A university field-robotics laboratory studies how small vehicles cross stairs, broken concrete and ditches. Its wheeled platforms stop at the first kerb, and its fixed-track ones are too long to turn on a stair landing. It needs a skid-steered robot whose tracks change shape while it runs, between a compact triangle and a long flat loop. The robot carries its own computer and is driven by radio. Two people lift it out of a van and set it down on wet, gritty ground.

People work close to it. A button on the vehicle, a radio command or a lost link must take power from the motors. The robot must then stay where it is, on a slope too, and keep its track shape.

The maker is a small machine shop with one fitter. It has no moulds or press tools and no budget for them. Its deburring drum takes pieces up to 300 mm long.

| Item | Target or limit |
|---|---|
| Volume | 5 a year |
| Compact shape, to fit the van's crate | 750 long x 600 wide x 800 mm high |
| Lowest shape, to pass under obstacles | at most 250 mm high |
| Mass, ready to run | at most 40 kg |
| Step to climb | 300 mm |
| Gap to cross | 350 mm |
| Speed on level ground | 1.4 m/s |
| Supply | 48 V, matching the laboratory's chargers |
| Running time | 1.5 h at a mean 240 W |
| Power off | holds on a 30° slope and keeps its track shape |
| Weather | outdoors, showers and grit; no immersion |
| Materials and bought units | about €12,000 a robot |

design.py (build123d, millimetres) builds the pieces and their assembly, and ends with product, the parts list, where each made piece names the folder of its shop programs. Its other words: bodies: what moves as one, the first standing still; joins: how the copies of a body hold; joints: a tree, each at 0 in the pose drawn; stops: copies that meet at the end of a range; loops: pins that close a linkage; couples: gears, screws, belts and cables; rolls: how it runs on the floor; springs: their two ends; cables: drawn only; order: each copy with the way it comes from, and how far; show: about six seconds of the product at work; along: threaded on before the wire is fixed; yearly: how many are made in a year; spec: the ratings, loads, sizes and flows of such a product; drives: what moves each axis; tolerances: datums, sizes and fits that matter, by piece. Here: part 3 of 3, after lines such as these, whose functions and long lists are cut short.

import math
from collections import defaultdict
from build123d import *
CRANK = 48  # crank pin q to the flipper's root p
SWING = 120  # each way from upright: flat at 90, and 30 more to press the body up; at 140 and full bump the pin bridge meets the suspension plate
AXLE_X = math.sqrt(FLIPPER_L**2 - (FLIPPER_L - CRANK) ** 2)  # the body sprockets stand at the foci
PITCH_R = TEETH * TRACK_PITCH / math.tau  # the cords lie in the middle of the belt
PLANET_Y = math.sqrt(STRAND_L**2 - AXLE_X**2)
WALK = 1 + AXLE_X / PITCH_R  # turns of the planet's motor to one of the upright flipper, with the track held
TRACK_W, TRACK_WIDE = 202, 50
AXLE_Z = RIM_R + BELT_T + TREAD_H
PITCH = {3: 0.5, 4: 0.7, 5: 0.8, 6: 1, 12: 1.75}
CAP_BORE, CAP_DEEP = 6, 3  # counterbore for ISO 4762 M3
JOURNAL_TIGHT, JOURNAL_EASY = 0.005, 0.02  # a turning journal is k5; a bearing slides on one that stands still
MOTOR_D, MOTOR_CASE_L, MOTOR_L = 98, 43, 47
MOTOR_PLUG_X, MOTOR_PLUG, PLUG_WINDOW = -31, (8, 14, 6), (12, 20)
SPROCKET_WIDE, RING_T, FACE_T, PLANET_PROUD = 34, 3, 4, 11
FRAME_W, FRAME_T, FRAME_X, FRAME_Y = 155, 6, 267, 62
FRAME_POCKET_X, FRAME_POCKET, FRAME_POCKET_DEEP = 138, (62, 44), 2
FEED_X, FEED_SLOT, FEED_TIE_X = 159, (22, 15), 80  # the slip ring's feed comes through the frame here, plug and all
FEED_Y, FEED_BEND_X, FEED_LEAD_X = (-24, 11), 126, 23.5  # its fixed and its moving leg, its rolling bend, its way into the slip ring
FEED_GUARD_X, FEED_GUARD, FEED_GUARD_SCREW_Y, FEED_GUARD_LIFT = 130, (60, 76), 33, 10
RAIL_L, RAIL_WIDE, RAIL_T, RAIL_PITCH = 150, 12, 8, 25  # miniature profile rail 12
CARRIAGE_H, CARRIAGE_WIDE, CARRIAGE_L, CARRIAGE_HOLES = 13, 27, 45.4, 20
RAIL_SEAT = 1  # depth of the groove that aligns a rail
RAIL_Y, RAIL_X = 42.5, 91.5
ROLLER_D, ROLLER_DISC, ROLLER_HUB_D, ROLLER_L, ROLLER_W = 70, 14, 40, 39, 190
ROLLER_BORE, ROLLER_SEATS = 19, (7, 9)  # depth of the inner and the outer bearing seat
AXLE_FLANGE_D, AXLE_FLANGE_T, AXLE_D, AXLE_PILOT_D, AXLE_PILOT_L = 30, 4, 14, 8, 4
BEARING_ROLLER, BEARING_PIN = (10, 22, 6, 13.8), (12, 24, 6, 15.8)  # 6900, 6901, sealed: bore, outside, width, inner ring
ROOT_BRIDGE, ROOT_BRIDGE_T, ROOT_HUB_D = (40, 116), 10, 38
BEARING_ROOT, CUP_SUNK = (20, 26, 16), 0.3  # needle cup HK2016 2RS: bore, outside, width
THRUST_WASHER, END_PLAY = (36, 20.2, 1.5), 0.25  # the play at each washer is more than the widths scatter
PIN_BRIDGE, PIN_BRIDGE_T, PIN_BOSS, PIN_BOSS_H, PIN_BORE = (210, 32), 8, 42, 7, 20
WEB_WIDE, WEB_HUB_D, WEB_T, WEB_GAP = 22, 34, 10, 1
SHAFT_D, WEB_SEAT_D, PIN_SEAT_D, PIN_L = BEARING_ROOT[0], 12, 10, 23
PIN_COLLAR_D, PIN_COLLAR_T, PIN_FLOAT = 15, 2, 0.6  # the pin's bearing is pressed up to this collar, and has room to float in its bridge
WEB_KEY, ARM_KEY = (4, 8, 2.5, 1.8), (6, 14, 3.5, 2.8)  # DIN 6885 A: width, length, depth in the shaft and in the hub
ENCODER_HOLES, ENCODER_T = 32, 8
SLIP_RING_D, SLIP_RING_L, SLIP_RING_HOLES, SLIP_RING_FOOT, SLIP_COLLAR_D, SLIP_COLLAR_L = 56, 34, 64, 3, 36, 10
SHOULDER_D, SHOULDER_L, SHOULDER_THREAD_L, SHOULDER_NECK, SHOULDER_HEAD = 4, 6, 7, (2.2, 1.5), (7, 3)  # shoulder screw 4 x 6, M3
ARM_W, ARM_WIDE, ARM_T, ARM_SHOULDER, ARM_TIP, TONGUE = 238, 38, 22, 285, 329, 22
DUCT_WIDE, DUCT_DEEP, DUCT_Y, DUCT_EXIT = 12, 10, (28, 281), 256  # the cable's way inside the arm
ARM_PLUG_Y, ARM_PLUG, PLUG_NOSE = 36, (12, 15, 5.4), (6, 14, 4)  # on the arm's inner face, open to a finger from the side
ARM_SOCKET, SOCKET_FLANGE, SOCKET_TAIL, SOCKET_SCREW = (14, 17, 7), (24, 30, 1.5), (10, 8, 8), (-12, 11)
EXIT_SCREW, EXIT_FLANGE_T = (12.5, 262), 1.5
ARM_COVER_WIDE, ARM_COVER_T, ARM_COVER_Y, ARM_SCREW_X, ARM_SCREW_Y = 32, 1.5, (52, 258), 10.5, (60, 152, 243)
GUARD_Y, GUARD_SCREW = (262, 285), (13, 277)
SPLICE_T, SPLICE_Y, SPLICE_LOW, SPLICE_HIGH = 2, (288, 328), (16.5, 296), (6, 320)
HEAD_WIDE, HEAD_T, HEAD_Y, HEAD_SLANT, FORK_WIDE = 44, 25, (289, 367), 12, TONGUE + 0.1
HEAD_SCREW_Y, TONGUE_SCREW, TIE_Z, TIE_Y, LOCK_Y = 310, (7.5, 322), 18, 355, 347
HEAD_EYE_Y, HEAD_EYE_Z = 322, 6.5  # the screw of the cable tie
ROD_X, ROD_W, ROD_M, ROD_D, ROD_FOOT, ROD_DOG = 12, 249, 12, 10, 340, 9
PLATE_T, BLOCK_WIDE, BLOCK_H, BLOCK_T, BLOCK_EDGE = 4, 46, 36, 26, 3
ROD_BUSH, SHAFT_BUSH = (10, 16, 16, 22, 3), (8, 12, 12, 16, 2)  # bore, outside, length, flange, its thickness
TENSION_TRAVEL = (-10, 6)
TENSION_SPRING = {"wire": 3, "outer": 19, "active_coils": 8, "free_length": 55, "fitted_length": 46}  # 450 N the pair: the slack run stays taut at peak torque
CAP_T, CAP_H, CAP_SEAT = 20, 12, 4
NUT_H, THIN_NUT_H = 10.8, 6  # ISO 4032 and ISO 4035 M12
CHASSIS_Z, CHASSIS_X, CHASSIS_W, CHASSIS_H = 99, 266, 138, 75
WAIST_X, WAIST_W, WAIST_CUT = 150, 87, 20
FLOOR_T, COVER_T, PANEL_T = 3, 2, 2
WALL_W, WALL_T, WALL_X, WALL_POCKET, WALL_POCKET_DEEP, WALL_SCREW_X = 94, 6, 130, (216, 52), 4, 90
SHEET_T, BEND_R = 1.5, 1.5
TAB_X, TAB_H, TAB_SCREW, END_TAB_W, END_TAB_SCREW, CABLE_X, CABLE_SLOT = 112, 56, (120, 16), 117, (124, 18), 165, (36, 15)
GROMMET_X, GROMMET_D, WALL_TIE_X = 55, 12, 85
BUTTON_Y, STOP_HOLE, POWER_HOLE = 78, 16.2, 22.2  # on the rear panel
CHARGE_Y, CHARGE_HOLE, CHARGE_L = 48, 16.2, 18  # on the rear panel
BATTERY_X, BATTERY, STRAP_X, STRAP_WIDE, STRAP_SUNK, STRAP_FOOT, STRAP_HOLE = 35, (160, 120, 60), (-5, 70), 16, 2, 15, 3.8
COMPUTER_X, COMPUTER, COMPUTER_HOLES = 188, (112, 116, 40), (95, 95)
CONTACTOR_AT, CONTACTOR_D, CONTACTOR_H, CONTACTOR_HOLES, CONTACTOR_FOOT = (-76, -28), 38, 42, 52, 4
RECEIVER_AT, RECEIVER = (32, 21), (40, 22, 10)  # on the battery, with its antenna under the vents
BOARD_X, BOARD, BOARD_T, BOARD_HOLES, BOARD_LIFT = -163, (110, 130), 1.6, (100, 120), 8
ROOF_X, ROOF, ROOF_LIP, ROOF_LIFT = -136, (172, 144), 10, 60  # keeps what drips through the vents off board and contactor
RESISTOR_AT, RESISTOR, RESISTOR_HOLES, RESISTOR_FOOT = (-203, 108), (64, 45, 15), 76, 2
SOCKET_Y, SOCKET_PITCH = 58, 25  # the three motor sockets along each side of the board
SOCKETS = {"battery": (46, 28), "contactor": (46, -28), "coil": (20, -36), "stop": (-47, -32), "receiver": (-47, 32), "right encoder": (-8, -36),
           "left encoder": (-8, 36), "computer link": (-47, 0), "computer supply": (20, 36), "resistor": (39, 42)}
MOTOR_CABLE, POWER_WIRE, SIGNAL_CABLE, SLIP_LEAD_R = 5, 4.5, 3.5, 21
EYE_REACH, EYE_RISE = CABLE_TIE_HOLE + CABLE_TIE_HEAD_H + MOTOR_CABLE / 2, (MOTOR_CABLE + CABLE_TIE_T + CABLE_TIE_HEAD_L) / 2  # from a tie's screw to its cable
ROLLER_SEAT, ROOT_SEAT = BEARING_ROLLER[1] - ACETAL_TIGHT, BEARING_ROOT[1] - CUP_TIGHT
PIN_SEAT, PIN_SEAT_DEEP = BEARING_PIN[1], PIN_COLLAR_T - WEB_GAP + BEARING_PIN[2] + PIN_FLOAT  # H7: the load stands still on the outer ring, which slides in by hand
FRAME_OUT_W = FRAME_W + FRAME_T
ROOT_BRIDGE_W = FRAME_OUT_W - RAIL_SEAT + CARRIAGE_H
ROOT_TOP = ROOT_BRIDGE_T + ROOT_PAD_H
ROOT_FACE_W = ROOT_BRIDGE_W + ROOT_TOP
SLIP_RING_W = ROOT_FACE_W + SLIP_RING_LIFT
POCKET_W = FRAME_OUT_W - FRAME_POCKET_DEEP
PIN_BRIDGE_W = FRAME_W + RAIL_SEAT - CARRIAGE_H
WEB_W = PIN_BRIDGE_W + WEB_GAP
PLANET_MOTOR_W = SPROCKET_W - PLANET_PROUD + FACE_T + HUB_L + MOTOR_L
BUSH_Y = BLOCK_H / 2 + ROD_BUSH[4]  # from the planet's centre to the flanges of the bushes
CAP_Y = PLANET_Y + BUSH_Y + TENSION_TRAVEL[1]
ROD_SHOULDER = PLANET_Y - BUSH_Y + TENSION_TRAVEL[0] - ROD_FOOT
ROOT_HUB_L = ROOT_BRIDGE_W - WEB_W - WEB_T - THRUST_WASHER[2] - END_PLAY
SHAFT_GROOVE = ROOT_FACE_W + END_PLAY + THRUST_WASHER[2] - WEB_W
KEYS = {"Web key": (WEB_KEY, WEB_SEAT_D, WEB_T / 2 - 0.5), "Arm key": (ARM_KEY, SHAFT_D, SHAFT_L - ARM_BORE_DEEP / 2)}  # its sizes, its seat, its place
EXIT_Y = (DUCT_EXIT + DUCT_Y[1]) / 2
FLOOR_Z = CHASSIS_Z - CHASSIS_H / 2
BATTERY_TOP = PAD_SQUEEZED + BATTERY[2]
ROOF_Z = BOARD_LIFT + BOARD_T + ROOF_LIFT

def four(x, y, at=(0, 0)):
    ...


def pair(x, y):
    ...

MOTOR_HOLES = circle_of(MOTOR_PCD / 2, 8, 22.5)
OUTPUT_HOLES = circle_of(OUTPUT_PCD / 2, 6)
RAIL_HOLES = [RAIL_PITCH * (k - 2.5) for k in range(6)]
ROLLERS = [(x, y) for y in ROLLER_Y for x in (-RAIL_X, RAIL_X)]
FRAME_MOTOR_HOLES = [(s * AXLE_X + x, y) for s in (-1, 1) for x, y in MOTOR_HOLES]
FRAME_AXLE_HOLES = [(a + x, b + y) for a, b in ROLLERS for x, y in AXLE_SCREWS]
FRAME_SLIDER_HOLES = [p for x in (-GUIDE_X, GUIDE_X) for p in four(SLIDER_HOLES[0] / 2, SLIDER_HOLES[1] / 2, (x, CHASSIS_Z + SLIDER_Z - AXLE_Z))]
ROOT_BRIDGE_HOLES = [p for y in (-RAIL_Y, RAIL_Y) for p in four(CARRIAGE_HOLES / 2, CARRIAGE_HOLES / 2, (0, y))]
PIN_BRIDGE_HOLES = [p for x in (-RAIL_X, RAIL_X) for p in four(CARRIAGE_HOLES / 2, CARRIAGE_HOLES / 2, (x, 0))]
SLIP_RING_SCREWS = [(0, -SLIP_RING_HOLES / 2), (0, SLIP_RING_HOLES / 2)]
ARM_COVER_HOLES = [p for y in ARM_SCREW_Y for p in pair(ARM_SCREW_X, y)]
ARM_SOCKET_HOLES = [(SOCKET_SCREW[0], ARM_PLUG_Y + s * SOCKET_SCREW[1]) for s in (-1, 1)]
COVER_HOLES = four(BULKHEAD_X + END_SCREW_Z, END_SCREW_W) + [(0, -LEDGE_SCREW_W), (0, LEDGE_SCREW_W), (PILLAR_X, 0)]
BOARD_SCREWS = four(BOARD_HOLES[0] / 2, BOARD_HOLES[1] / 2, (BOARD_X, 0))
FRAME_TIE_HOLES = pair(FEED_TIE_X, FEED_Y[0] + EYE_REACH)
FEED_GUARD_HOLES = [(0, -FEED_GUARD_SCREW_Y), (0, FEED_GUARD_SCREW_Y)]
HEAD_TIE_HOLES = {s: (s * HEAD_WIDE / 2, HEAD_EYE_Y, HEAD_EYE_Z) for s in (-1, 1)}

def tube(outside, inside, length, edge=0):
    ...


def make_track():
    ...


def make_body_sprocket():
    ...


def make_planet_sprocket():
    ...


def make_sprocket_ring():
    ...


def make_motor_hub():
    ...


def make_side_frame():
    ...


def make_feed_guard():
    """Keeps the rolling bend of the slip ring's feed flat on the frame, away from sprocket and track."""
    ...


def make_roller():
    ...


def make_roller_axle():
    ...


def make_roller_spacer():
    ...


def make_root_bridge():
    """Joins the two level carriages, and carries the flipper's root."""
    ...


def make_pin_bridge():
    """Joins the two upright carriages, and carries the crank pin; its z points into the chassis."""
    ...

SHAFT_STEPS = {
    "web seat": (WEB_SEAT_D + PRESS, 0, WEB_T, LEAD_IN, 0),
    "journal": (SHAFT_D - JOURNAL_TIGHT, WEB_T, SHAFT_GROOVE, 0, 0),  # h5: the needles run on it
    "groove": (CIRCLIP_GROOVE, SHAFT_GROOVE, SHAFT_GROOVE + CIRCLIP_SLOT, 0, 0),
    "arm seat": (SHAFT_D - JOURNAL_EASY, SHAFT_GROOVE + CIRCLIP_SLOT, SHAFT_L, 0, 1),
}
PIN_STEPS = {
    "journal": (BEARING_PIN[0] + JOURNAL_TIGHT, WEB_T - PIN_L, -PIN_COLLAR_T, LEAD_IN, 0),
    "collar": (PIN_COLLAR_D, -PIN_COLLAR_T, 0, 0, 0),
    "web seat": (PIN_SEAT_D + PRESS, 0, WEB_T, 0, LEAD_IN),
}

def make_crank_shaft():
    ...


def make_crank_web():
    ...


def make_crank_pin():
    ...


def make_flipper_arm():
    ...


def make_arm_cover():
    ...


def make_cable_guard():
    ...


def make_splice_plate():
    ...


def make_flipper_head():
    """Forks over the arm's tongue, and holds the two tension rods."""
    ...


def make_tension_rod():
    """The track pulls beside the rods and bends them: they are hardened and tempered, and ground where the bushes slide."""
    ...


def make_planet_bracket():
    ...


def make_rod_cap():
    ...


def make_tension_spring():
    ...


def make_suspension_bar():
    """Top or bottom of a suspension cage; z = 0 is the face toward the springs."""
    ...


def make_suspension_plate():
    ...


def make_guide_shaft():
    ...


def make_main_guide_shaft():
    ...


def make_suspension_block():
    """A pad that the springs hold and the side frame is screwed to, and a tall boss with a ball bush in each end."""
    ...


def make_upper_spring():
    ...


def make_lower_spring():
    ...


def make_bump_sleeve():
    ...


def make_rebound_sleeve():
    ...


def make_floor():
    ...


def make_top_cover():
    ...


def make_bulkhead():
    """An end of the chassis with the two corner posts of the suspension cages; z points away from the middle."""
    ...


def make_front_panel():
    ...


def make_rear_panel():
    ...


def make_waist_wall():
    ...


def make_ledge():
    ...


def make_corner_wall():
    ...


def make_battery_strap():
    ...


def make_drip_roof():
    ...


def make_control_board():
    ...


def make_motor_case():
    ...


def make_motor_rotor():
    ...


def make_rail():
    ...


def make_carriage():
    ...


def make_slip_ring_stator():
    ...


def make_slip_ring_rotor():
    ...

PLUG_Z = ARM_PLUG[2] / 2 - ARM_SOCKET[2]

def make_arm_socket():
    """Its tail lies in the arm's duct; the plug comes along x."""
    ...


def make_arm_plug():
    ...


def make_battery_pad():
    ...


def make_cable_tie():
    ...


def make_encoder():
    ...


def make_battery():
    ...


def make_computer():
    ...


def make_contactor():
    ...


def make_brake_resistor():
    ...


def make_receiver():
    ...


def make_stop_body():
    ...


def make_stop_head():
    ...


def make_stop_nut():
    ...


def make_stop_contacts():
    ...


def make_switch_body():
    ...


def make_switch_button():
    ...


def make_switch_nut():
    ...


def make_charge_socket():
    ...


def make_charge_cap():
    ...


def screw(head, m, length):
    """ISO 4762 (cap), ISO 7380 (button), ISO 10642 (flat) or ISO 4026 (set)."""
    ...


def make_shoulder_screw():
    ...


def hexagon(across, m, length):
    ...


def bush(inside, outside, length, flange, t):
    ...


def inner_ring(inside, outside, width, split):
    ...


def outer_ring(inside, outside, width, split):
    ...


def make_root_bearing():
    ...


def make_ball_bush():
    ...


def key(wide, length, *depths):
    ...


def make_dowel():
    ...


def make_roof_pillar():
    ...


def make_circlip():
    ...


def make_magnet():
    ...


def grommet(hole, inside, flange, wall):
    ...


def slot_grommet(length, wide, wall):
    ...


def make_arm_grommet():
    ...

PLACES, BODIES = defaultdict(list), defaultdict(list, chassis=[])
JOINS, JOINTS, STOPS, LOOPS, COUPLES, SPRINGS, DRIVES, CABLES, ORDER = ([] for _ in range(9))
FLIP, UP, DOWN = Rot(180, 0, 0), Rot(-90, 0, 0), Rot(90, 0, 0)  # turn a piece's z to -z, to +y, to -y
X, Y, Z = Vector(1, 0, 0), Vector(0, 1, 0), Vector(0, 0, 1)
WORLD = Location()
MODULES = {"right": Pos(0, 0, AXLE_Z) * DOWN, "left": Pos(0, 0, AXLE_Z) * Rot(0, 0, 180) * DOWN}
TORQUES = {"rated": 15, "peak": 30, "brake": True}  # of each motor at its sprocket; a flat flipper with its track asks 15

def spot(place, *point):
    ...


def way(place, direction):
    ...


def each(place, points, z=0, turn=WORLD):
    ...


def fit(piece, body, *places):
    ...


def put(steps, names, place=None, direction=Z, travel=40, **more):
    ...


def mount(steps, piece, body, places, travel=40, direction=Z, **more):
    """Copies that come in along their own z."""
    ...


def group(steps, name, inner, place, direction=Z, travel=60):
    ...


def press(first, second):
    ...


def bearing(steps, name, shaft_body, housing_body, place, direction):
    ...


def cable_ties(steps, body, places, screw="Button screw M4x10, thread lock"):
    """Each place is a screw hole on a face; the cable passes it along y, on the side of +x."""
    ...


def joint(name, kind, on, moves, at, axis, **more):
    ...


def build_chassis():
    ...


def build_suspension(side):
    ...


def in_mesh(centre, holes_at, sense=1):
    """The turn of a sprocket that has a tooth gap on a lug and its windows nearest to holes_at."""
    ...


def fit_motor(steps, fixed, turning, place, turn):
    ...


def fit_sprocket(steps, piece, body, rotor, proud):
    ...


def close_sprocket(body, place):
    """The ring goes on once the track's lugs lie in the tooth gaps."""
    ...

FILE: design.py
def build_module(side, holes_at):
    m, steps = MODULES[side], []
    frame, level, upright, flipper, tensioner, planet = (f"{side} {n}" for n in ("frame", "level slide", "upright slide", "flipper", "tensioner", "planet"))
    ahead = round(way(m, X)[0])
    wheels = {f"{side} rear sprocket": -ahead, f"{side} front sprocket": ahead}

    # The frame with its rails, axles, motors and trammel is built on the bench
    plate = put(steps, fit("Side frame", frame, m * Pos(0, 0, FRAME_W)))
    JOINS.append([*mount(steps, "Frame grommet", frame, [m * Pos(-ahead * FEED_X, 0, POCKET_W)]), *plate, "snap"])
    cable_ties(steps, frame, each(m, FRAME_TIE_HOLES, FRAME_OUT_W, Rot(0, 0, -90)), "Button screw M4x8, thread lock")
    rails = [(level, m * Pos(0, y, FRAME_OUT_W - RAIL_SEAT), 0) for y in (-RAIL_Y, RAIL_Y)]
    rails += [(upright, m * Pos(x, 0, FRAME_W + RAIL_SEAT) * Rot(0, 0, 90) * FLIP, -CRANK) for x in (-RAIL_X, RAIL_X)]
    for body, rail, at in rails:
        carriage = fit("Carriage", body, rail * Pos(at, 0))
        put(steps, fit("Profile rail", frame, rail) + carriage, rail)
        hidden = [x for x in RAIL_HOLES if abs(x - at) < CARRIAGE_L / 2 + 3]
        mount(steps, "Cap screw M3x8, thread lock", frame, each(rail, [(x, 0) for x in RAIL_HOLES if x not in hidden], RAIL_T - 4.5))
        mount(steps, "Cap screw M3x8, thread lock", frame, each(rail, [(x, 0) for x in hidden], RAIL_T - 4.5), aside={carriage[0]: way(rail, X * 50)})
    mount(steps, "Roller axle", frame, each(m, ROLLERS, FRAME_OUT_W))
    mount(steps, "Cap screw M3x10, thread lock", frame, each(m, FRAME_AXLE_HOLES, FRAME_OUT_W + AXLE_FLANGE_T), 70)
    motors = {}
    for (body, s), holes in zip(wheels.items(), holes_at):
        plug = 0 if s > 0 else 180  # the plugs look toward the middle
        motors[body] = fit_motor(steps, frame, body, m * Pos(s * AXLE_X, 0, FRAME_OUT_W) * Rot(0, 0, plug), in_mesh((s * AXLE_X, 0), holes) - plug)
    mount(steps, "Flat screw M4x12, thread lock", frame, each(m, FRAME_MOTOR_HOLES, FRAME_W, FLIP))

    root, inner = m * Pos(0, 0, ROOT_BRIDGE_W), []
    bridge = put(inner, fit("Root bridge", level, root))
    for face in (root * Pos(0, 0, ROOT_TOP), root * Pos(0, 0, -ROOT_HUB_L) * FLIP):
        press(mount(inner, "Root bearing", level, [face * Pos(0, 0, -CUP_SUNK - BEARING_ROOT[2])]), bridge)
    group(steps, f"{side} root bridge", inner, m, Z, 80)
    mount(steps, "Cap screw M3x10, thread lock", level, each(root, ROOT_BRIDGE_HOLES, ROOT_BRIDGE_T - CAP_DEEP))

    crank, inner = m * Pos(0, 0, WEB_W), []
    keys = {name: crank * Pos(0, d / 2 - size[2], z) * UP * Rot(0, 0, 90) for name, (size, d, z) in KEYS.items()}
    shaft = put(inner, fit("Crank shaft", flipper, crank))
    mount(inner, "Web key", flipper, [keys["Web key"]])
    web = mount(inner, "Crank web", flipper, [crank * Rot(0, 0, 90)], 30, -Z)
    pin = mount(inner, "Crank pin", flipper, [crank * Pos(0, -CRANK)], 30, -Z)
    # The bearing is pressed onto the pin on the bench, with the pin's other end on the anvil
    press(bearing(inner, "Pin bearing", flipper, upright, crank * Pos(0, -CRANK, -PIN_COLLAR_T) * FLIP, Z)["inner"], pin)
    JOINS.append([*mount(inner, "Encoder magnet", flipper, [crank * Pos(0, -CRANK, WEB_T - PIN_L)], 20, -Z), *pin, "glue"])
    mount(inner, "Thrust washer", flipper, [crank * Pos(0, 0, WEB_T)], 110)
    group(steps, f"{side} crank", inner, m, -Z, 140)
    press(shaft + pin, web)
    mount(steps, "Thrust washer", flipper, [m * Pos(0, 0, ROOT_FACE_W + END_PLAY)], 90)
    JOINS.append([*mount(steps, "Circlip", flipper, [crank * Pos(0, 0, SHAFT_GROOVE)], 90), *shaft, "snap"])

    carrier = m * Pos(0, -CRANK, PIN_BRIDGE_W) * FLIP
    mount(steps, "Pin bridge", upright, [carrier])  # its greased seat slides over the bearing
    mount(steps, "Cap screw M3x8, thread lock", upright, each(carrier, PIN_BRIDGE_HOLES, PIN_BRIDGE_T - CAP_DEEP))
    reader = carrier * Pos(0, 0, PIN_BRIDGE_T + PIN_BOSS_H)
    mount(steps, "Flipper encoder", upright, [reader])
    mount(steps, "Cap screw M3x8, thread lock", upright, each(reader, pair(ENCODER_HOLES / 2, 0), 3))
    group(ORDER, f"{side} module", steps, m, Z, 80)
    mount(ORDER, "Cap screw M4x12, thread lock", frame, each(m, FRAME_SLIDER_HOLES, POCKET_W), 100)

    # Slip ring, body sprockets, track and rollers go on from outside
    ring, guard = m * Pos(0, 0, SLIP_RING_W), m * Pos(ahead * FEED_GUARD_X, 0, FRAME_OUT_W)
    put(ORDER, fit("Slip ring stator", level, ring) + fit("Slip ring rotor", flipper, ring), m, Z, 90)
    mount(ORDER, "Shoulder screw, thread lock", level, each(m, SLIP_RING_SCREWS, ROOT_FACE_W), 90)
    mount(ORDER, "Set screw M4x8, thread lock", flipper, [ring * Pos(SLIP_COLLAR_D / 2 - JOURNAL_EASY / 2, 0, SLIP_RING_L + SLIP_COLLAR_L / 2) * Rot(0, 90, 0)], 20)
    mount(ORDER, "Arm key", flipper, [keys["Arm key"]], 10)
    mount(ORDER, "Guard spacer", frame, each(guard, FEED_GUARD_HOLES), 70)
    mount(ORDER, "Feed guard", frame, [guard * Pos(0, 0, FEED_GUARD_LIFT)], 70)
    mount(ORDER, "Button screw M3x16, thread lock", frame, each(guard, FEED_GUARD_HOLES, FEED_GUARD_LIFT + SHEET_T), 70)
    sprockets = {body: fit_sprocket(ORDER, "Body sprocket", body, motors[body][1], 0) for body in wheels}
    # The endless track slides sideways into the open tooth gaps. It rides with the module and bends round the planet
    track = mount(ORDER, "Track", "chassis", [m * Pos(0, 0, TRACK_W)], 90)[0]
    for body in wheels:
        close_sprocket(body, sprockets[body][1])
    rollers = []
    for k, (x, y) in enumerate(ROLLERS):
        body, place, inner = f"{side} roller {k + 1}", m * Pos(x, y, ROLLER_W), []
        roller = put(inner, fit("Roller", body, place))
        press(bearing(inner, "Roller bearing", frame, body, place * Pos(0, 0, ROLLER_SEATS[0] - BEARING_ROLLER[2]), -Z)["outer"], roller)
        mount(inner, "Roller spacer", frame, [place * Pos(0, 0, ROLLER_SEATS[0])])
        press(bearing(inner, "Roller bearing", frame, body, place * Pos(0, 0, ROLLER_L - ROLLER_SEATS[1]), Z)["outer"], roller)
        group(ORDER, body, inner, m, Z, 80)
        joint(body, "hinge", frame, body, spot(m, x, y, TRACK_W), Y)
        rollers.append((body, roller[0]))
    washers = ROLLER_W + ROLLER_L - ROLLER_SEATS[1] + BEARING_ROLLER[2]
    mount(ORDER, "Washer M6", frame, each(m, ROLLERS, washers))
    mount(ORDER, "Button screw M6x12, thread lock", frame, each(m, ROLLERS, washers + 1.6))

    # The flipper is built on the bench, and its planet slides into the track while the spring nuts are slack
    steps, arm = [], m * Pos(0, 0, ARM_W)
    put(steps, fit("Flipper arm", flipper, arm))
    mount(steps, "Arm grommet", flipper, [arm * Pos(0, EXIT_Y, ARM_T)])
    mount(steps, "Button screw M3x6, thread lock", flipper, each(arm, pair(*EXIT_SCREW), ARM_T + EXIT_FLANGE_T))
    mount(steps, "Arm socket", flipper, [arm * Pos(0, ARM_PLUG_Y)], 40, -Z)
    mount(steps, "Button screw M3x8, thread lock", flipper, each(arm, ARM_SOCKET_HOLES, -SOCKET_FLANGE[2], FLIP))
    put(steps, fit("Arm cover", flipper, arm * Pos(0, 0, -ARM_COVER_T)) + fit("Cable guard", flipper, arm * Pos(0, 0, -ARM_COVER_T)), m, -Z)
    mount(steps, "Button screw M3x8, thread lock", flipper, each(arm, ARM_COVER_HOLES + pair(*GUARD_SCREW), -ARM_COVER_T, FLIP))
    mount(steps, "Flipper head", flipper, [arm], 60, Y)
    mount(steps, "Cap screw M4x35, thread lock", flipper, [arm * Pos(0, TIE_Y, TIE_Z) * UP], 60)
    mount(steps, "Button screw M4x10, thread lock", flipper, [arm * Pos(0, HEAD_SCREW_Y, HEAD_T)])
    mount(steps, "Button screw M3x8, thread lock", flipper, each(arm, pair(*TONGUE_SCREW), HEAD_T))
    mount(steps, "Splice plate", flipper, [arm * Pos(0, 0, -SPLICE_T)], 40, -Z)
    mount(steps, "Button screw M4x10, thread lock", flipper, each(arm, pair(*SPLICE_HIGH), -SPLICE_T, FLIP))
    mount(steps, "Button screw M5x10, thread lock", flipper, each(arm, pair(*SPLICE_LOW), -SPLICE_T, FLIP))
    cable_ties(steps, flipper, [arm * Plane(HEAD_TIE_HOLES[-ahead], x_dir=Z, z_dir=-ahead * X).location])
    on_rods = lambda y, turn=UP: each(m, pair(ROD_X, y), ROD_W, turn)
    seat_y = PLANET_Y - BUSH_Y - TENSION_SPRING["fitted_length"]
    rods = mount(steps, "Tension rod", flipper, on_rods(ROD_FOOT))
    mount(steps, "Set screw M4x8, thread lock", flipper, each(m, pair(ROD_X, LOCK_Y), ROD_W + ROD_D / 2 + 8))
    mount(steps, "Nut M12", flipper, on_rods(HEAD_Y[1]), 150)
    for k in (2, 1):  # two nuts, jammed together, keep the track's tension
        mount(steps, "Thin nut M12", flipper, on_rods(seat_y - k * THIN_NUT_H), 150)
    springs = mount(steps, "Tension spring", flipper, on_rods(seat_y), 110)
    mount_place, inner = m * Pos(0, PLANET_Y, PLANET_MOTOR_W) * Rot(0, 0, 0 if ahead > 0 else 180), []  # the plug looks to the rear
    bracket = put(inner, fit("Planet bracket", tensioner, mount_place))
    bushes = [mount(inner, "Tension bush", tensioner, on_rods(PLANET_Y + s * BLOCK_H / 2, turn), 50) for s, turn in ((-1, DOWN), (1, UP))]
    press(sum(bushes, []), bracket)
    drive, rotor = fit_motor(inner, tensioner, planet, mount_place * FLIP, in_mesh((0, PLANET_Y), holes_at[2], -1))
    mount(inner, "Button screw M4x10, thread lock", tensioner, each(mount_place, MOTOR_HOLES, PLATE_T), 50)
    sprockets[planet] = fit_sprocket(inner, "Planet sprocket", planet, rotor, PLANET_PROUD)
    group(steps, f"{side} planet drive", inner, m, Y, 130)
    cap = mount(steps, "Rod cap", flipper, [m * Pos(0, CAP_Y, ROD_W) * UP], 80)
    mount(steps, "Button screw M5x16, thread lock", flipper, on_rods(CAP_Y + CAP_H), 80)
    group(ORDER, f"{side} flipper", steps, m, Z, 110)
    mount(ORDER, "Button screw M6x12, thread lock", flipper, [arm * Pos(0, 0, ARM_T)])
    close_sprocket(planet, sprockets[planet][1])
    mount(ORDER, "Arm plug", flipper, [arm * Pos(0, ARM_PLUG_Y)], 30, X)

    rear, front = wheels
    for body, s in wheels.items():
        joint(body, "hinge", frame, body, spot(m, s * AXLE_X, 0, TRACK_W), Y)
        DRIVES.append({"joint": body, "by": motors[body][0], **TORQUES, "speed": 972})
    joint(level, "slide", frame, level, spot(m, 0, 0, ROOT_BRIDGE_W), X, range=[-CRANK, CRANK])
    joint(upright, "slide", frame, upright, spot(m, 0, -CRANK, PIN_BRIDGE_W), Z, range=[0, round(CRANK * (1 - math.cos(math.radians(SWING))), 3)])
    joint(flipper, "hinge", level, flipper, spot(m, 0, 0, ROOT_BRIDGE_W), Y, range=[-SWING, SWING])
    joint(tensioner, "slide", flipper, tensioner, spot(m, 0, PLANET_Y, ROD_W), Z, range=list(TENSION_TRAVEL))
    joint(planet, "hinge", tensioner, planet, spot(m, 0, PLANET_Y, TRACK_W), Y)
    LOOPS.append({"between": [flipper, upright], "at": spot(m, 0, -CRANK, PIN_BRIDGE_W - 4), "axis": [0, 1, 0]})
    # The root has no motor: the planet's motor swings the flipper by walking along the track, 1 to 1 when flat and
    # 3.4 to 1 when upright. The drive gives the torques of the flat pose, and the couple the ratio of the upright one
    DRIVES.append({"joint": flipper, "by": drive, **TORQUES, "speed": 90, "with": rear})
    COUPLES.append({"follows": planet, "drive": flipper, "ratio": -round(WALK, 2), "between": [sprockets[planet][0], sprockets[rear][0]], "belt": track, "crossed": True})
    for body, wheel in [(front, sprockets[front][0]), *rollers[:2]]:
        COUPLES.append({"follows": body, "drive": rear, "between": [wheel, sprockets[rear][0]], "belt": track})
    for x, spring in zip((-ROD_X, ROD_X), springs):
        SPRINGS.append({"copy": spring, "from": [flipper, spot(m, x, seat_y, ROD_W)], "to": [tensioner, spot(m, x, PLANET_Y - BUSH_Y, ROD_W)]})
    STOPS.append({"joint": tensioner, "at": TENSION_TRAVEL[0], "between": [bushes[0][0], rods[0]]})
    STOPS.append({"joint": tensioner, "at": TENSION_TRAVEL[1], "between": [bushes[1][0], cap[0]]})


build_chassis()
for side, holes_at in (("right", (44, 0, 30)), ("left", (10, 40, 30))):
    build_suspension(side)
    build_module(side, holes_at)
put(ORDER, fit("Drip roof", "chassis", Pos(ROOF_X, 0, FLOOR_Z + ROOF_Z) * Rot(0, 0, 90) * DOWN), WORLD, Z, 60)  # once all is plugged in
mount(ORDER, "Button screw M3x6, thread lock", "chassis", each(WORLD, BOARD_SCREWS, FLOOR_Z + ROOF_Z + SHEET_T))
mount(ORDER, "Top cover", "chassis", [Pos(0, 0, FLOOR_Z + CHASSIS_H)], 60)
mount(ORDER, "Button screw M3x8, thread lock", "chassis", each(WORLD, COVER_HOLES, FLOOR_Z + CHASSIS_H + COVER_T))


def lead(d, finish, *corners):
    """A cable along straight runs from corner to corner, each (body, point), with bends of over three diameters."""
    points = [Vector(p) for _, p in corners]
    runs = [(b - a).normalized() for a, b in zip(points, points[1:])]
    through = [(corners[0][0], points[0], runs[0])]
    for (body, _), p, before, after in zip(corners[1:], points[1:], runs, runs[1:]):
        short = 3.1 * d * math.tan(math.radians(before.get_angle(after)) / 2)
        through += [(body, p - before * short, before), (body, p + after * short, after)]
    through.append((corners[-1][0], points[-1], runs[-1]))
    CABLES.append({"d": d, "finish": finish, "through": [[body, [round(v, 2) for v in p], [round(v, 3) for v in run]] for body, p, run in through]})


def on(body, *points, place=WORLD):
    return [(body, spot(place, *p)) for p in points]


def plugged(x, y, height):
    """From a socket of the control board straight up."""
    return on("chassis", (BOARD_X + x, y, FLOOR_Z + BOARD_LIFT + BOARD_T + 3), (BOARD_X + x, y, height))


def wire_module(side, s):
    m, chassis, frame, level, upright, flipper, tensioner = MODULES[side], "chassis", *(f"{side} {n}" for n in ("frame", "level slide", "upright slide", "flipper", "tensioner"))
    plug_x, lane, duct = AXLE_X + MOTOR_PLUG_X, WALL_W - EYE_RISE, ARM_W + DUCT_DEEP / 2
    lead(MOTOR_CABLE, "black rubber", *plugged(-SOCKET_PITCH, s * SOCKET_Y, AXLE_Z), *on(frame, (-plug_x, s * FRAME_W, AXLE_Z)))
    lead(MOTOR_CABLE, "black rubber", *plugged(SOCKET_PITCH, s * SOCKET_Y, AXLE_Z), *on(chassis, (-100, s * lane, AXLE_Z), (plug_x, s * lane, AXLE_Z)), *on(frame, (plug_x, s * FRAME_W, AXLE_Z)))
    # The feed lies on the frame in a U, whose bend rolls 48 under its guard while the slip ring travels 96
    flat, (fixed, moving), hole_x = FRAME_OUT_W + EYE_RISE, FEED_Y, (CABLE_X + FEED_X) / 2
    turns = [(-hole_x, flat, 0), (-FEED_TIE_X - 25, flat, fixed), (FEED_BEND_X, flat, fixed), (FEED_BEND_X, flat, moving), (FEED_LEAD_X, flat, moving), (FEED_LEAD_X, SLIP_RING_W, moving)]
    feed = [(x, s * w, AXLE_Z + y) for x, w, y in turns]
    lead(MOTOR_CABLE, "black rubber", *plugged(0, s * SOCKET_Y, AXLE_Z), *on(frame, *feed[:3]), *on(level, *feed[3:]))
    plug_w, plug_end = ARM_W + PLUG_Z, PLUG_NOSE[0] + ARM_PLUG[0]
    lead(4, "red plastic", *on(flipper, (SLIP_LEAD_R, 0, SLIP_RING_W + SLIP_RING_L - 1), (SLIP_LEAD_R, 0, plug_w + 2), (plug_end + 20, ARM_PLUG_Y, plug_w), (plug_end, ARM_PLUG_Y, plug_w), place=m))
    # From the tie on the head to the planet's motor it bows out by 12 of length, twice what the tensioner can draw
    tie_x, tie_w = s * (HEAD_WIDE / 2 + EYE_RISE), ARM_W + HEAD_EYE_Z + EYE_REACH
    lead(MOTOR_CABLE, "black rubber", *on(flipper, (0, ARM_PLUG_Y + SOCKET_TAIL[1] / 2, duct), (0, DUCT_EXIT, duct), (0, 276, 265), (s * 40, 284, 264),
                                          (tie_x, HEAD_EYE_Y - 12, tie_w), (tie_x, HEAD_EYE_Y + 12, tie_w), (s * 57, 392, 240), place=m),
         *on(tensioner, (s * 35, PLANET_Y - 28, 256), (-s * MOTOR_PLUG_X, PLANET_Y, 256), (-s * MOTOR_PLUG_X, PLANET_Y, PLANET_MOTOR_W + MOTOR_PLUG[2]), place=m))
    level_y, behind = CHASSIS_Z - AXLE_Z, PIN_BRIDGE_W - PIN_BRIDGE_T - PIN_BOSS_H - ENCODER_T
    lead(SIGNAL_CABLE, "grey plastic", *on(upright, (0, -CRANK, behind), (0, -CRANK, behind - 11), place=m),
         *on(chassis, (85, -CRANK, behind - 11), (85, level_y, behind - 11), (GROMMET_X, level_y, behind - 11), (GROMMET_X, level_y, WAIST_W - 6), place=m),
         *on(chassis, (-85, s * (WAIST_W - 6), CHASSIS_Z), (-103, s * 48, CHASSIS_Z), (-150, s * 48, CHASSIS_Z)), *plugged(*SOCKETS[f"{side} encoder"], CHASSIS_Z)[::-1])

def wire_chassis():
    body, (x, y), back = "chassis", CONTACTOR_AT, BATTERY_X - BATTERY[0] / 2
    over = FLOOR_Z + BATTERY_TOP + 5
    for s, colour in ((-1, "red plastic"), (1, "black plastic")):
        a, b = SOCKETS["battery"]
        lead(POWER_WIRE, colour, *plugged(a, b + s * 3.6, 105), *on(body, (back, b + s * 3.6, 105)))
        a, b = SOCKETS["contactor"]
        lead(POWER_WIRE, "red plastic", *plugged(a, b + s * 3.6, over), *on(body, (x, y + s * 9, over), (x, y + s * 9, FLOOR_Z + CONTACTOR_H + 8)))
    lead(3, "grey plastic", *plugged(*SOCKETS["coil"], 94), *on(body, (x - 12, y - 14.5, 94)))
    lead(SIGNAL_CABLE, "grey plastic", *plugged(*SOCKETS["stop"], CHASSIS_Z), *on(body, (-226, -45, CHASSIS_Z), (-226, -BUTTON_Y, CHASSIS_Z), (28 - CHASSIS_X, -BUTTON_Y, CHASSIS_Z)))
    lead(SIGNAL_CABLE, "grey plastic", *on(body, (37 - CHASSIS_X, BUTTON_Y, CHASSIS_Z), (-212, BUTTON_Y, CHASSIS_Z), (-196, BUTTON_Y, 85), (-70, BUTTON_Y, 85), (-70, 48, 85), (back, 48, 85)))
    lead(2.5, "grey plastic", *plugged(*SOCKETS["receiver"], over), *on(body, (BOARD_X, RECEIVER_AT[1], over), (RECEIVER_AT[0] - RECEIVER[0] / 2, RECEIVER_AT[1], over)))
    lead(SIGNAL_CABLE, "black plastic", *on(body, (CHARGE_L - CHASSIS_X, CHARGE_Y, CHASSIS_Z), (-232, CHARGE_Y, CHASSIS_Z), (-212, CHARGE_Y, 92), (back, CHARGE_Y, 92)))
    lead(4, "white plastic", *plugged(*SOCKETS["resistor"], 116), *on(body, (-176, RESISTOR_AT[1], 116), (-176, RESISTOR_AT[1], FLOOR_Z + RESISTOR[2])))
    for name, plug_x in (("computer supply", 205), ("computer link", 228)):  # its plugs look into the corner of the chassis
        a, b = SOCKETS[name]
        lead(SIGNAL_CABLE, "black plastic", *plugged(a, b, over), *on(body, (120, b, over), (plug_x, 110, over), (plug_x, 110, 80), (plug_x, COMPUTER[1] / 2, 80)))


# Electrics
# Rails: battery 48 V (54.6 V full), 10 Ah, switched in its BMS by the power switch, and charged with 3 A through the socket on the
#   rear panel, which the BMS keeps dead until a charger is on it.
#   Motor bus 48 V, 30 A rated and 54 A peak, through the 40 A MAXI main fuse and the contactor. The controller precharges it through
#   33 ohm, and gives up if it has not risen in 0.6 s. Above 57 V a chopper burns braking energy in the resistor on the floor.
#   Computer (48 V 0.5 A) and logic (5 V 0.5 A, 3.3 V 0.2 A) have a 2 A fuse of their own, ahead of main fuse and contactor.
# Six motors, 5 A rated and 9 A peak each, with their own drivers, encoders and brakes: one cable each (2 x 1 mm2 and a CAN pair)
#   from the board's six sockets, each behind a 10 A fuse. The cables are plugged into the motors on the bench; their JST VH plugs
#   pass the oblong grommets. A planet's cable passes the rolling bend, the slip ring, the plug on the arm and the bow by the tensioner.
# Brakes: each driver lifts its motor's spring brake, and lets it fall in when the bus drops below 40 V or CAN falls silent. So the stop
#   button, a fuse, the BMS or the power switch lock all six sprockets with 22 N m each: the tracks stand, and hold the flippers.
# Two flipper encoders: 3.3 V and PWM to timer inputs, through the grommets. Radio receiver: 5 V and SBUS to a serial input;
#   its stop switch, or a lost link, opens the contactor too.
# Computer: CAN link to the board. Stop button: its NC contact is in series with the contactor's coil and the precharge.
wire_chassis()
wire_module("right", -1)
wire_module("left", 1)

if __name__ == "__main__":

    def copies(piece, shape):
        return [place * shape for place in PLACES[piece]]

    assembly = Compound(children=[
        *copies("Track", make_track()),  # Track
        *copies("Floor", make_floor()),  # Floor
        *copies("Top cover", make_top_cover()),  # Top cover
        *copies("Front panel", make_front_panel()),  # Front panel
        *copies("Rear panel", make_rear_panel()),  # Rear panel
        *copies("Bulkhead", make_bulkhead()),  # Bulkhead
        *copies("Waist wall", make_waist_wall()),  # Waist wall
        *copies("Ledge", make_ledge()),  # Ledge
        *copies("Corner wall", make_corner_wall()),  # Corner wall
        *copies("Battery strap", make_battery_strap()),  # Battery strap
        *copies("Drip roof", make_drip_roof()),  # Drip roof
        *copies("Control board", make_control_board()),  # Control board
        *copies("Suspension bar", make_suspension_bar()),  # Suspension bar
        *copies("Suspension plate", make_suspension_plate()),  # Suspension plate
        *copies("Guide shaft", make_guide_shaft()),  # Guide shaft
        *copies("Main guide shaft", make_main_guide_shaft()),  # Main guide shaft
        *copies("Suspension block", make_suspension_block()),  # Suspension block
        *copies("Upper spring", make_upper_spring()),  # Upper spring
        *copies("Lower spring", make_lower_spring()),  # Lower spring
        *copies("Bump sleeve", make_bump_sleeve()),  # Bump sleeve
        *copies("Rebound sleeve", make_rebound_sleeve()),  # Rebound sleeve
        *copies("Side frame", make_side_frame()),  # Side frame
        *copies("Feed guard", make_feed_guard()),  # Feed guard
        *copies("Roller axle", make_roller_axle()),  # Roller axle
        *copies("Roller", make_roller()),  # Roller
        *copies("Roller spacer", make_roller_spacer()),  # Roller spacer
        *copies("Root bridge", make_root_bridge()),  # Root bridge
        *copies("Pin bridge", make_pin_bridge()),  # Pin bridge
        *copies("Crank shaft", make_crank_shaft()),  # Crank shaft
        *copies("Crank web", make_crank_web()),  # Crank web
        *copies("Crank pin", make_crank_pin()),  # Crank pin
        *copies("Motor hub", make_motor_hub()),  # Motor hub
        *copies("Body sprocket", make_body_sprocket()),  # Body sprocket
        *copies("Planet sprocket", make_planet_sprocket()),  # Planet sprocket
        *copies("Sprocket ring", make_sprocket_ring()),  # Sprocket ring
        *copies("Flipper arm", make_flipper_arm()),  # Flipper arm
        *copies("Arm cover", make_arm_cover()),  # Arm cover
        *copies("Cable guard", make_cable_guard()),  # Cable guard
        *copies("Splice plate", make_splice_plate()),  # Splice plate
        *copies("Flipper head", make_flipper_head()),  # Flipper head
        *copies("Tension rod", make_tension_rod()),  # Tension rod
        *copies("Tension spring", make_tension_spring()),  # Tension spring
        *copies("Planet bracket", make_planet_bracket()),  # Planet bracket
        *copies("Rod cap", make_rod_cap()),  # Rod cap
        *copies("Motor case", make_motor_case()),  # Motor case
        *copies("Motor rotor", make_motor_rotor()),  # Motor rotor
        *copies("Profile rail", make_rail()),  # Profile rail
        *copies("Carriage", make_carriage()),  # Carriage
        *copies("Slip ring stator", make_slip_ring_stator()),  # Slip ring stator
        *copies("Slip ring rotor", make_slip_ring_rotor()),  # Slip ring rotor
        *copies("Arm socket", make_arm_socket()),  # Arm socket
        *copies("Arm plug", make_arm_plug()),  # Arm plug
        *copies("Cable tie", make_cable_tie()),  # Cable tie
        *copies("Guard spacer", tube(6, 3.2, FEED_GUARD_LIFT, 0.2)),  # Guard spacer
        *copies("Battery pad", make_battery_pad()),  # Battery pad
        *copies("Flipper encoder", make_encoder()),  # Flipper encoder
        *copies("Encoder magnet", make_magnet()),  # Encoder magnet
        *copies("Battery", make_battery()),  # Battery
        *copies("Computer", make_computer()),  # Computer
        *copies("Contactor", make_contactor()),  # Contactor
        *copies("Brake resistor", make_brake_resistor()),  # Brake resistor
        *copies("Radio receiver", make_receiver()),  # Radio receiver
        *copies("Stop button body", make_stop_body()),  # Stop button body
        *copies("Stop button head", make_stop_head()),  # Stop button head
        *copies("Stop button nut", make_stop_nut()),  # Stop button nut
        *copies("Stop button contacts", make_stop_contacts()),  # Stop button contacts
        *copies("Power switch body", make_switch_body()),  # Power switch body
        *copies("Power switch button", make_switch_button()),  # Power switch button
        *copies("Power switch nut", make_switch_nut()),  # Power switch nut
        *copies("Charge socket", make_charge_socket()),  # Charge socket
        *copies("Charge socket cap", make_charge_cap()),  # Charge socket cap
        *copies("Charge socket nut", make_stop_nut()),  # Charge socket nut
        *copies("Ball bush", make_ball_bush()),  # Ball bush
        *copies("Guide bush", bush(*SHAFT_BUSH)),  # Guide bush
        *copies("Tension bush", bush(*ROD_BUSH)),  # Tension bush
        *copies("Roller bearing inner ring", inner_ring(*BEARING_ROLLER)),  # Roller bearing inner ring
        *copies("Roller bearing outer ring", outer_ring(*BEARING_ROLLER)),  # Roller bearing outer ring
        *copies("Root bearing", make_root_bearing()),  # Root bearing
        *copies("Thrust washer", tube(*THRUST_WASHER)),  # Thrust washer
        *copies("Pin bearing inner ring", inner_ring(*BEARING_PIN)),  # Pin bearing inner ring
        *copies("Pin bearing outer ring", outer_ring(*BEARING_PIN)),  # Pin bearing outer ring
        *copies("Web key", key(*WEB_KEY)),  # Web key
        *copies("Arm key", key(*ARM_KEY)),  # Arm key
        *copies("Dowel", make_dowel()),  # Dowel
        *copies("Circlip", make_circlip()),  # Circlip
        *copies("Wall grommet", grommet(GROMMET_D, 8, 16, WALL_T - WALL_POCKET_DEEP)),  # Wall grommet
        *copies("Frame grommet", slot_grommet(*FEED_SLOT, FRAME_T - FRAME_POCKET_DEEP)),  # Frame grommet
        *copies("Slot grommet", slot_grommet(*CABLE_SLOT, SHEET_T)),  # Slot grommet
        *copies("Arm grommet", make_arm_grommet()),  # Arm grommet
        *copies("Board standoff", hexagon(5.5, 3, BOARD_LIFT)),  # Board standoff
        *copies("Roof pillar", make_roof_pillar()),  # Roof pillar
        *copies("Cover pillar", hexagon(5.5, 3, CHASSIS_H)),  # Cover pillar
        *copies("Nut M12", hexagon(18, ROD_M, NUT_H)),  # Nut M12
        *copies("Thin nut M12", hexagon(18, ROD_M, THIN_NUT_H)),  # Thin nut M12
        *copies("Lock nut M4", hexagon(7, 4, 5)),  # Lock nut M4
        *copies("Lock nut M3", hexagon(5.5, 3, 4)),  # Lock nut M3
        *copies("Shoulder screw, thread lock", make_shoulder_screw()),  # Shoulder screw, thread lock
        *copies("Washer M6", tube(12, 6.4, 1.6)),  # Washer M6
        *copies("Button screw M3x10, thread lock", screw("button", 3, 10)),  # Button screw M3x10, thread lock
        *copies("Button screw M3x12", screw("button", 3, 12)),  # Button screw M3x12
        *copies("Button screw M3x16, thread lock", screw("button", 3, 16)),  # Button screw M3x16, thread lock
        *copies("Button screw M3x6, thread lock", screw("button", 3, 6)),  # Button screw M3x6, thread lock
        *copies("Button screw M3x8, thread lock", screw("button", 3, 8)),  # Button screw M3x8, thread lock
        *copies("Button screw M4x10, thread lock", screw("button", 4, 10)),  # Button screw M4x10, thread lock
        *copies("Button screw M4x16, thread lock", screw("button", 4, 16)),  # Button screw M4x16, thread lock
        *copies("Button screw M4x8, thread lock", screw("button", 4, 8)),  # Button screw M4x8, thread lock
        *copies("Button screw M5x10, thread lock", screw("button", 5, 10)),  # Button screw M5x10, thread lock
        *copies("Button screw M5x16, thread lock", screw("button", 5, 16)),  # Button screw M5x16, thread lock
        *copies("Button screw M6x12, thread lock", screw("button", 6, 12)),  # Button screw M6x12, thread lock
        *copies("Cap screw M3x10, thread lock", screw("cap", 3, 10)),  # Cap screw M3x10, thread lock
        *copies("Cap screw M3x12, thread lock", screw("cap", 3, 12)),  # Cap screw M3x12, thread lock
        *copies("Cap screw M3x8, thread lock", screw("cap", 3, 8)),  # Cap screw M3x8, thread lock
        *copies("Cap screw M4x12, thread lock", screw("cap", 4, 12)),  # Cap screw M4x12, thread lock
        *copies("Cap screw M4x35, thread lock", screw("cap", 4, 35)),  # Cap screw M4x35, thread lock
        *copies("Flat screw M3x10, thread lock", screw("flat", 3, 10)),  # Flat screw M3x10, thread lock
        *copies("Flat screw M4x10, thread lock", screw("flat", 4, 10)),  # Flat screw M4x10, thread lock
        *copies("Flat screw M4x12, thread lock", screw("flat", 4, 12)),  # Flat screw M4x12, thread lock
        *copies("Set screw M4x8, thread lock", screw("set", 4, 8)),  # Set screw M4x8, thread lock
    ])


def thread(m, start, end, male=False, pitch=None):
    return {"male": male, "d": m, "pitch": pitch or PITCH[m], "from": list(start), "to": list(end)}


def threads(m, points, z, end):
    return [thread(m, (x, y, z), (x, y, end)) for x, y in points]


def made(folder, material, finish):
    return {"folder": folder, "material": material, "finish": finish}


def bought(name, material, finish, grams, **more):
    return {"bought": name, "material": material, "finish": finish, "grams": grams, **more}


PLATE, SHEET, STEEL = "aluminium 6061-T6", "aluminium 5052-H32", "alloy steel 42CrMo4"
BLACK, BRIGHT, SILVER = "black anodised", "aluminium", "#d5d7da anodised"
MOTOR = ("quasi-direct-drive servo actuator 98 x 47, 48 V 5 A, 9:1 planetary, 15 N m rated at 120 rpm, 30 N m peak, 190 rpm idle, "
         "spring-applied brake 22 N m at the output, with magnetic encoder and CAN driver")
RAIL = "stainless profile rail and carriage miniature 12, long, 150 long, 3.72 kN"
SLIP_RING = "through-bore slip ring 20 x 56, 2 x 15 A and 2 signal ways, 60 V"
BALL_ROLLER, BALL_PIN = "sealed ball bearing 6900-2RS, 10 x 22 x 6", "sealed ball bearing 6901-2RS, 12 x 24 x 6"
STOP = "emergency stop button 16 mm, 30 mm head, twist release, 2 NC"
SWITCH = "panel push button 22 mm, latching, flush, 5 A"
CHARGE = "sealed panel socket M16 with rubber cap, IP67, keyed, 2 poles, 60 V 7 A"
ARM_LINK = "screw-down angled socket and plug XT30 (2+2), keyed, 15 A"
SCREWS = {"Cap": "ISO4762", "Button": "ISO7380", "Flat": "ISO10642", "Set": "ISO4026"}
ROLL = 1000
TURN = math.degrees(ROLL / PITCH_R)


def drive_to(part, flippers):
    return {"roll": part * ROLL, **{f"{side} rear sprocket": part * TURN for side in MODULES}, **{f"{side} flipper": flippers for side in MODULES}}


product = {
    "name": "Transformable tracked robot",
    "yearly": 5,
    "pieces": {
        # A maker of rubber tracks vulcanises it to order; 2073 is its length at the cords, and its inner face is 2042 long
        "Track": bought("endless rubber track belt with cords, 50 wide, 71 hard lugs at 29.2 mm pitch, 2073 long", "rubber", "black rubber", 1810),
        "Floor": made("floor", SHEET, BLACK),
        "Top cover": made("top_cover", SHEET, SILVER),
        "Front panel": made("front_panel", SHEET, "#55564f anodised"),
        "Rear panel": made("rear_panel", SHEET, "#55564f anodised"),
        "Bulkhead": made("bulkhead", PLATE, BLACK),
        "Waist wall": made("waist_wall", PLATE, BLACK),
        "Ledge": made("ledge", PLATE, BLACK),
        "Corner wall": made("corner_wall", SHEET, BLACK),
        "Battery strap": made("battery_strap", SHEET, BRIGHT),
        "Drip roof": made("drip_roof", SHEET, BLACK),
        "Control board": made("control_board", "FR4", "green plastic"),
        "Suspension bar": made("suspension_bar", PLATE, BLACK),
        "Suspension plate": made("suspension_plate", SHEET, "#4a4b4f anodised"),
        "Guide shaft": made("guide_shaft", "hardened shaft steel", "chrome"),
        "Main guide shaft": made("main_guide_shaft", "hardened shaft steel", "chrome"),
        "Suspension block": made("suspension_block", PLATE, SILVER),
        "Upper spring": made("upper_spring", "spring steel", "#a01c24 paint"),
        "Lower spring": made("lower_spring", "spring steel", "#a01c24 paint"),
        "Bump sleeve": made("bump_sleeve", "TPU", "black plastic"),
        "Rebound sleeve": made("rebound_sleeve", "TPU", "black plastic"),
        "Side frame": made("side_frame", PLATE, BLACK),
        "Feed guard": made("feed_guard", SHEET, BLACK),
        "Roller axle": made("roller_axle", "stainless steel 420", "stainless steel"),
        "Roller": made("roller", "acetal (POM)", "black plastic"),
        "Roller spacer": made("roller_spacer", "stainless steel 303", "stainless steel"),
        "Root bridge": made("root_bridge", PLATE, BLACK),
        "Pin bridge": made("pin_bridge", PLATE, BLACK),
        "Crank shaft": made("crank_shaft", STEEL, "nickel"),
        "Crank web": made("crank_web", STEEL, "nickel"),
        "Crank pin": made("crank_pin", "stainless steel 303", "stainless steel"),
        "Motor hub": made("motor_hub", PLATE, SILVER),
        "Body sprocket": made("body_sprocket", PLATE, SILVER),
        "Planet sprocket": made("planet_sprocket", PLATE, SILVER),
        "Sprocket ring": made("sprocket_ring", SHEET, "#c4c0bb anodised"),
        "Flipper arm": made("flipper_arm", PLATE, BLACK),
        "Arm cover": made("arm_cover", SHEET, BLACK),
        "Cable guard": made("cable_guard", "stainless steel 304", "stainless steel"),
        "Splice plate": made("splice_plate", SHEET, BLACK),
        "Flipper head": made("flipper_head", PLATE, BLACK),
        "Tension rod": {**made("tension_rod", "stainless steel 420", "blackened steel"), "threads": [thread(ROD_M, (0, 0, ROD_DOG), (0, 0, ROD_SHOULDER), True)]},
        "Tension spring": made("tension_spring", "spring steel", "black paint"),
        "Planet bracket": made("planet_bracket", PLATE, BLACK),
        "Rod cap": made("rod_cap", PLATE, BLACK),
        "Motor case": bought(MOTOR, "aluminium", BLACK, 530, threads=threads(4, MOTOR_HOLES, 0, 8)),
        "Motor rotor": bought(MOTOR, "steel", BLACK, 320, threads=threads(4, OUTPUT_HOLES, MOTOR_L, MOTOR_L - 9)),
        "Profile rail": bought(RAIL, "stainless steel 420", "ground steel", 98),
        "Carriage": bought(RAIL, "stainless steel 420", "ground steel", 54, threads=threads(3, four(CARRIAGE_HOLES / 2, CARRIAGE_HOLES / 2), CARRIAGE_H, CARRIAGE_H - 3.5)),
        "Slip ring stator": bought(SLIP_RING, "aluminium", "brass", 90),
        "Slip ring rotor": bought(SLIP_RING, "aluminium", BLACK, 100, threads=[thread(4, *[(r, 0, SLIP_RING_L + SLIP_COLLAR_L / 2) for r in (SLIP_COLLAR_D / 2, SHAFT_D / 2)])]),
        "Arm socket": bought(ARM_LINK, "pa6", "black plastic", 4),
        "Arm plug": bought(ARM_LINK, "pa6", "black plastic", 2),
        "Cable tie": bought("black UV-stabilised nylon tie 3.6 wide with an M4 screw eye, 180 N, closed on a 5 mm cable", "pa66", "black plastic", 0.8),
        "Guard spacer": bought("aluminium round spacer M3 x 10, plain, outside 6", "aluminium", BLACK, 0.55),
        "Battery pad": bought("self-adhesive EPDM foam strip 20 x 3, 120 long", "foam", "black rubber", 1),
        "Flipper encoder": bought("absolute magnetic encoder, on-axis, 14 bit, 3.3 V, PWM output", "pa6", "black plastic", 9),
        "Encoder magnet": {"bought": "MAGNET 6x2.5"},  # magnetised across its diameter
        "Battery": bought("sealed lithium-ion battery pack 48 V 10 Ah, 480 Wh, with 40 A BMS protection, thermistor, switch lead and fused charge lead", "pa6", "blue plastic", 2200),
        "Computer": bought("sealed fanless embedded computer, 9 to 60 V DC, 25 W", "aluminium", "grey paint", 550, threads=threads(3, four(COMPUTER_HOLES[0] / 2, COMPUTER_HOLES[1] / 2), 0, 7)),
        "Contactor": bought("DC contactor 80 A, 48 V coil 3 W", "pa6", "black plastic", 130),
        "Brake resistor": bought("aluminium-clad braking resistor 10 ohm, 100 W on a plate, with leads", "aluminium", BRIGHT, 100),
        "Radio receiver": bought("sealed remote control receiver 2.4 GHz, 5 V, SBUS", "abs", "black plastic", 8),
        "Stop button body": bought(STOP, "pa6", "yellow plastic", 5, threads=[thread(16, (0, 0, -9.5), (0, 0, -0.5), True, 1)]),
        "Stop button head": bought(STOP, "pa6", "red plastic", 6),
        "Stop button nut": bought(STOP, "pa6", "grey plastic", 1.5, threads=[thread(16, (0, 0, -PANEL_T - 4), (0, 0, -PANEL_T), False, 1)]),
        "Stop button contacts": bought(STOP, "pa6", "grey plastic", 5),
        "Power switch body": bought(SWITCH, "stainless steel 304", "stainless steel", 28.8, threads=[thread(22, (0, 0, 0), (0, 0, -16), True, 1)]),
        "Power switch button": bought(SWITCH, "stainless steel 304", "stainless steel", 4.8),
        "Power switch nut": bought(SWITCH, "nickel brass", "nickel", 5, threads=[thread(22, (0, 0, -PANEL_T), (0, 0, -PANEL_T - 3), False, 1)]),
        "Charge socket": bought(CHARGE, "pa6", "black plastic", 6, threads=[thread(16, (0, 0, -11.5), (0, 0, -0.5), True, 1)]),
        "Charge socket cap": bought(CHARGE, "rubber", "black rubber", 1),
        "Charge socket nut": bought(CHARGE, "pa6", "black plastic", 0.5, threads=[thread(16, (0, 0, -PANEL_T - 4), (0, 0, -PANEL_T), False, 1)]),
        "Ball bush": bought("linear ball bush 12 x 21 x 30, standard, 410 N, sealed, stainless", "stainless steel 420", "ground steel", 32),
        "Root bearing": bought("drawn cup needle bearing HK2016, 20 x 26 x 16, sealed", "bearing steel", "bright steel", 19),
        "Thrust washer": bought("steel-backed PTFE thrust washer 20 x 36 x 1.5, tinned", "steel", "bright steel", 7.5),
        # The bushes are sold 0.03 oversize for an H7 bore, and are drawn at their nominal size
        "Guide bush": bought("flanged sintered bush 8 x 12 x 12, flange 16 x 2", "sintered bronze", "bronze, brass-coloured", 6.1),
        "Tension bush": bought("flanged sintered bush 10 x 16 x 16, flange 22 x 3", "sintered bronze", "bronze, brass-coloured", 16.5),
        # Each bearing is drawn as two rings, without its balls and seals
        "Roller bearing inner ring": bought(BALL_ROLLER, "bearing steel", "bright steel", 2.5),
        "Roller bearing outer ring": bought(BALL_ROLLER, "bearing steel", "bright steel", 7),
        "Pin bearing inner ring": bought(BALL_PIN, "bearing steel", "bright steel", 3),
        "Pin bearing outer ring": bought(BALL_PIN, "bearing steel", "bright steel", 8),
        "Web key": bought("parallel key DIN6885 A 4 x 4 x 8, steel C45", "steel C45", "bright steel", 0.9),
        "Arm key": bought("parallel key DIN6885 A 6 x 6 x 14, steel C45", "steel C45", "bright steel", 3.6),
        "Dowel": {"bought": "ISO2338 4x12", "finish": "stainless steel"},
        "Circlip": bought("shaft circlip DIN 471 20 x 1.2, groove 19 x 1.3", "spring steel", "blackened spring steel", 1.3),
        "Wall grommet": bought("rubber grommet for a 12 mm hole, 12 x 8, 2 mm panel", "rubber", "black rubber", 0.95, flexible=True),
        "Frame grommet": bought("oblong rubber grommet for a 15 x 22 slot, 4 mm panel", "rubber", "black rubber", 1.2, flexible=True),
        "Slot grommet": bought("oblong rubber grommet for a 15 x 36 slot, 1.5 mm panel", "rubber", "black rubber", 1.4, flexible=True),
        "Arm grommet": bought("oblong nylon grommet with two screw ears, for a 12 x 25 opening", "pa6", "black plastic", 1),
        "Board standoff": bought("hexagon standoff M3 x 8, female-female, 5.5 across flats, brass", "brass", "brass", 1.4, threads=threads(3, [(0, 0)], 0, BOARD_LIFT)),
        "Roof pillar": bought("male-female hexagon standoff M3 x 60 + 6, 5.5 across flats, brass", "brass", "brass", 13,
                              threads=[thread(3, (0, 0, 0), (0, 0, -6), True), thread(3, (0, 0, ROOF_LIFT), (0, 0, ROOF_LIFT - 8))]),
        "Cover pillar": bought("hexagon standoff M3 x 75, female-female, 5.5 across flats, brass", "brass", "brass", 12, threads=threads(3, [(0, 0)], 0, 10) + threads(3, [(0, 0)], CHASSIS_H, CHASSIS_H - 10)),
        "Nut M12": {"bought": "ISO4032 M12"},
        "Thin nut M12": {"bought": "ISO4035 M12"},
        "Lock nut M4": {"bought": "ISO10511 M4"},
        "Lock nut M3": {"bought": "ISO10511 M3"},
        "Shoulder screw, thread lock": bought("shoulder screw 4 x 6, M3, stainless", "stainless steel 303", "stainless steel", 1.7,
                                              threads=[thread(3, (0, 0, -SHOULDER_NECK[1]), (0, 0, -SHOULDER_THREAD_L), True)]),
        "Washer M6": {"bought": "ISO7089 M6"},
        **{name: {"bought": f"{SCREWS[name.split()[0]]} {name.split()[2].rstrip(',')}", "finish": "stainless steel"} for name in PLACES if " screw M" in name},
    },
    "bodies": dict(BODIES),
    "joins": JOINS,
    "joints": JOINTS,
    "stops": STOPS,
    "loops": LOOPS,
    "couples": COUPLES,
    "springs": SPRINGS,
    "drives": DRIVES,
    "rolls": {"along": [1, 0, 0], "wheels": []},
    "cables": CABLES,
    "order": ORDER,
    "show": [
        {"move": drive_to(0.5, 0), "seconds": 1.5},
        {"move": drive_to(0.7, 90), "seconds": 1.5},
        {"move": drive_to(1, 90), "seconds": 0.8},
        {"move": drive_to(1, -45), "seconds": 1.5},
        {"move": drive_to(0.8, -45), "seconds": 0.8},
    ],
    "spec": {"grams": 30400, "size": [650, 528, 700], "volts": 48, "watts": 240, "run_hours": 1.5, "use": "vehicle, outdoor"},
    "tolerances": {
        "Crank shaft": {"features": [{"at": [0, d / 2, (start + end) / 2], "size": "js5", "ra": 0.4} for d, start, end, *_ in (SHAFT_STEPS["web seat"], SHAFT_STEPS["journal"])]},
        "Crank pin": {"features": [{"at": [0, d / 2, (start + end) / 2], "size": "js5", "ra": 0.4} for d, start, end, *_ in (PIN_STEPS["journal"], PIN_STEPS["web seat"])]},
        "Crank web": {"features": [{"at": [x, d / 2, WEB_T / 2], "size": "JS6", "position": 0.05} for x, d in ((0, WEB_SEAT_D), (-CRANK, PIN_SEAT_D))]},
        "Root bridge": {"features": [{"at": [0, ROOT_SEAT / 2, 0], "size": "JS6"}]},
        "Pin bridge": {"features": [{"at": [0, PIN_SEAT / 2, BEARING_PIN[2] / 2], "size": "H7"}]},
    },
}
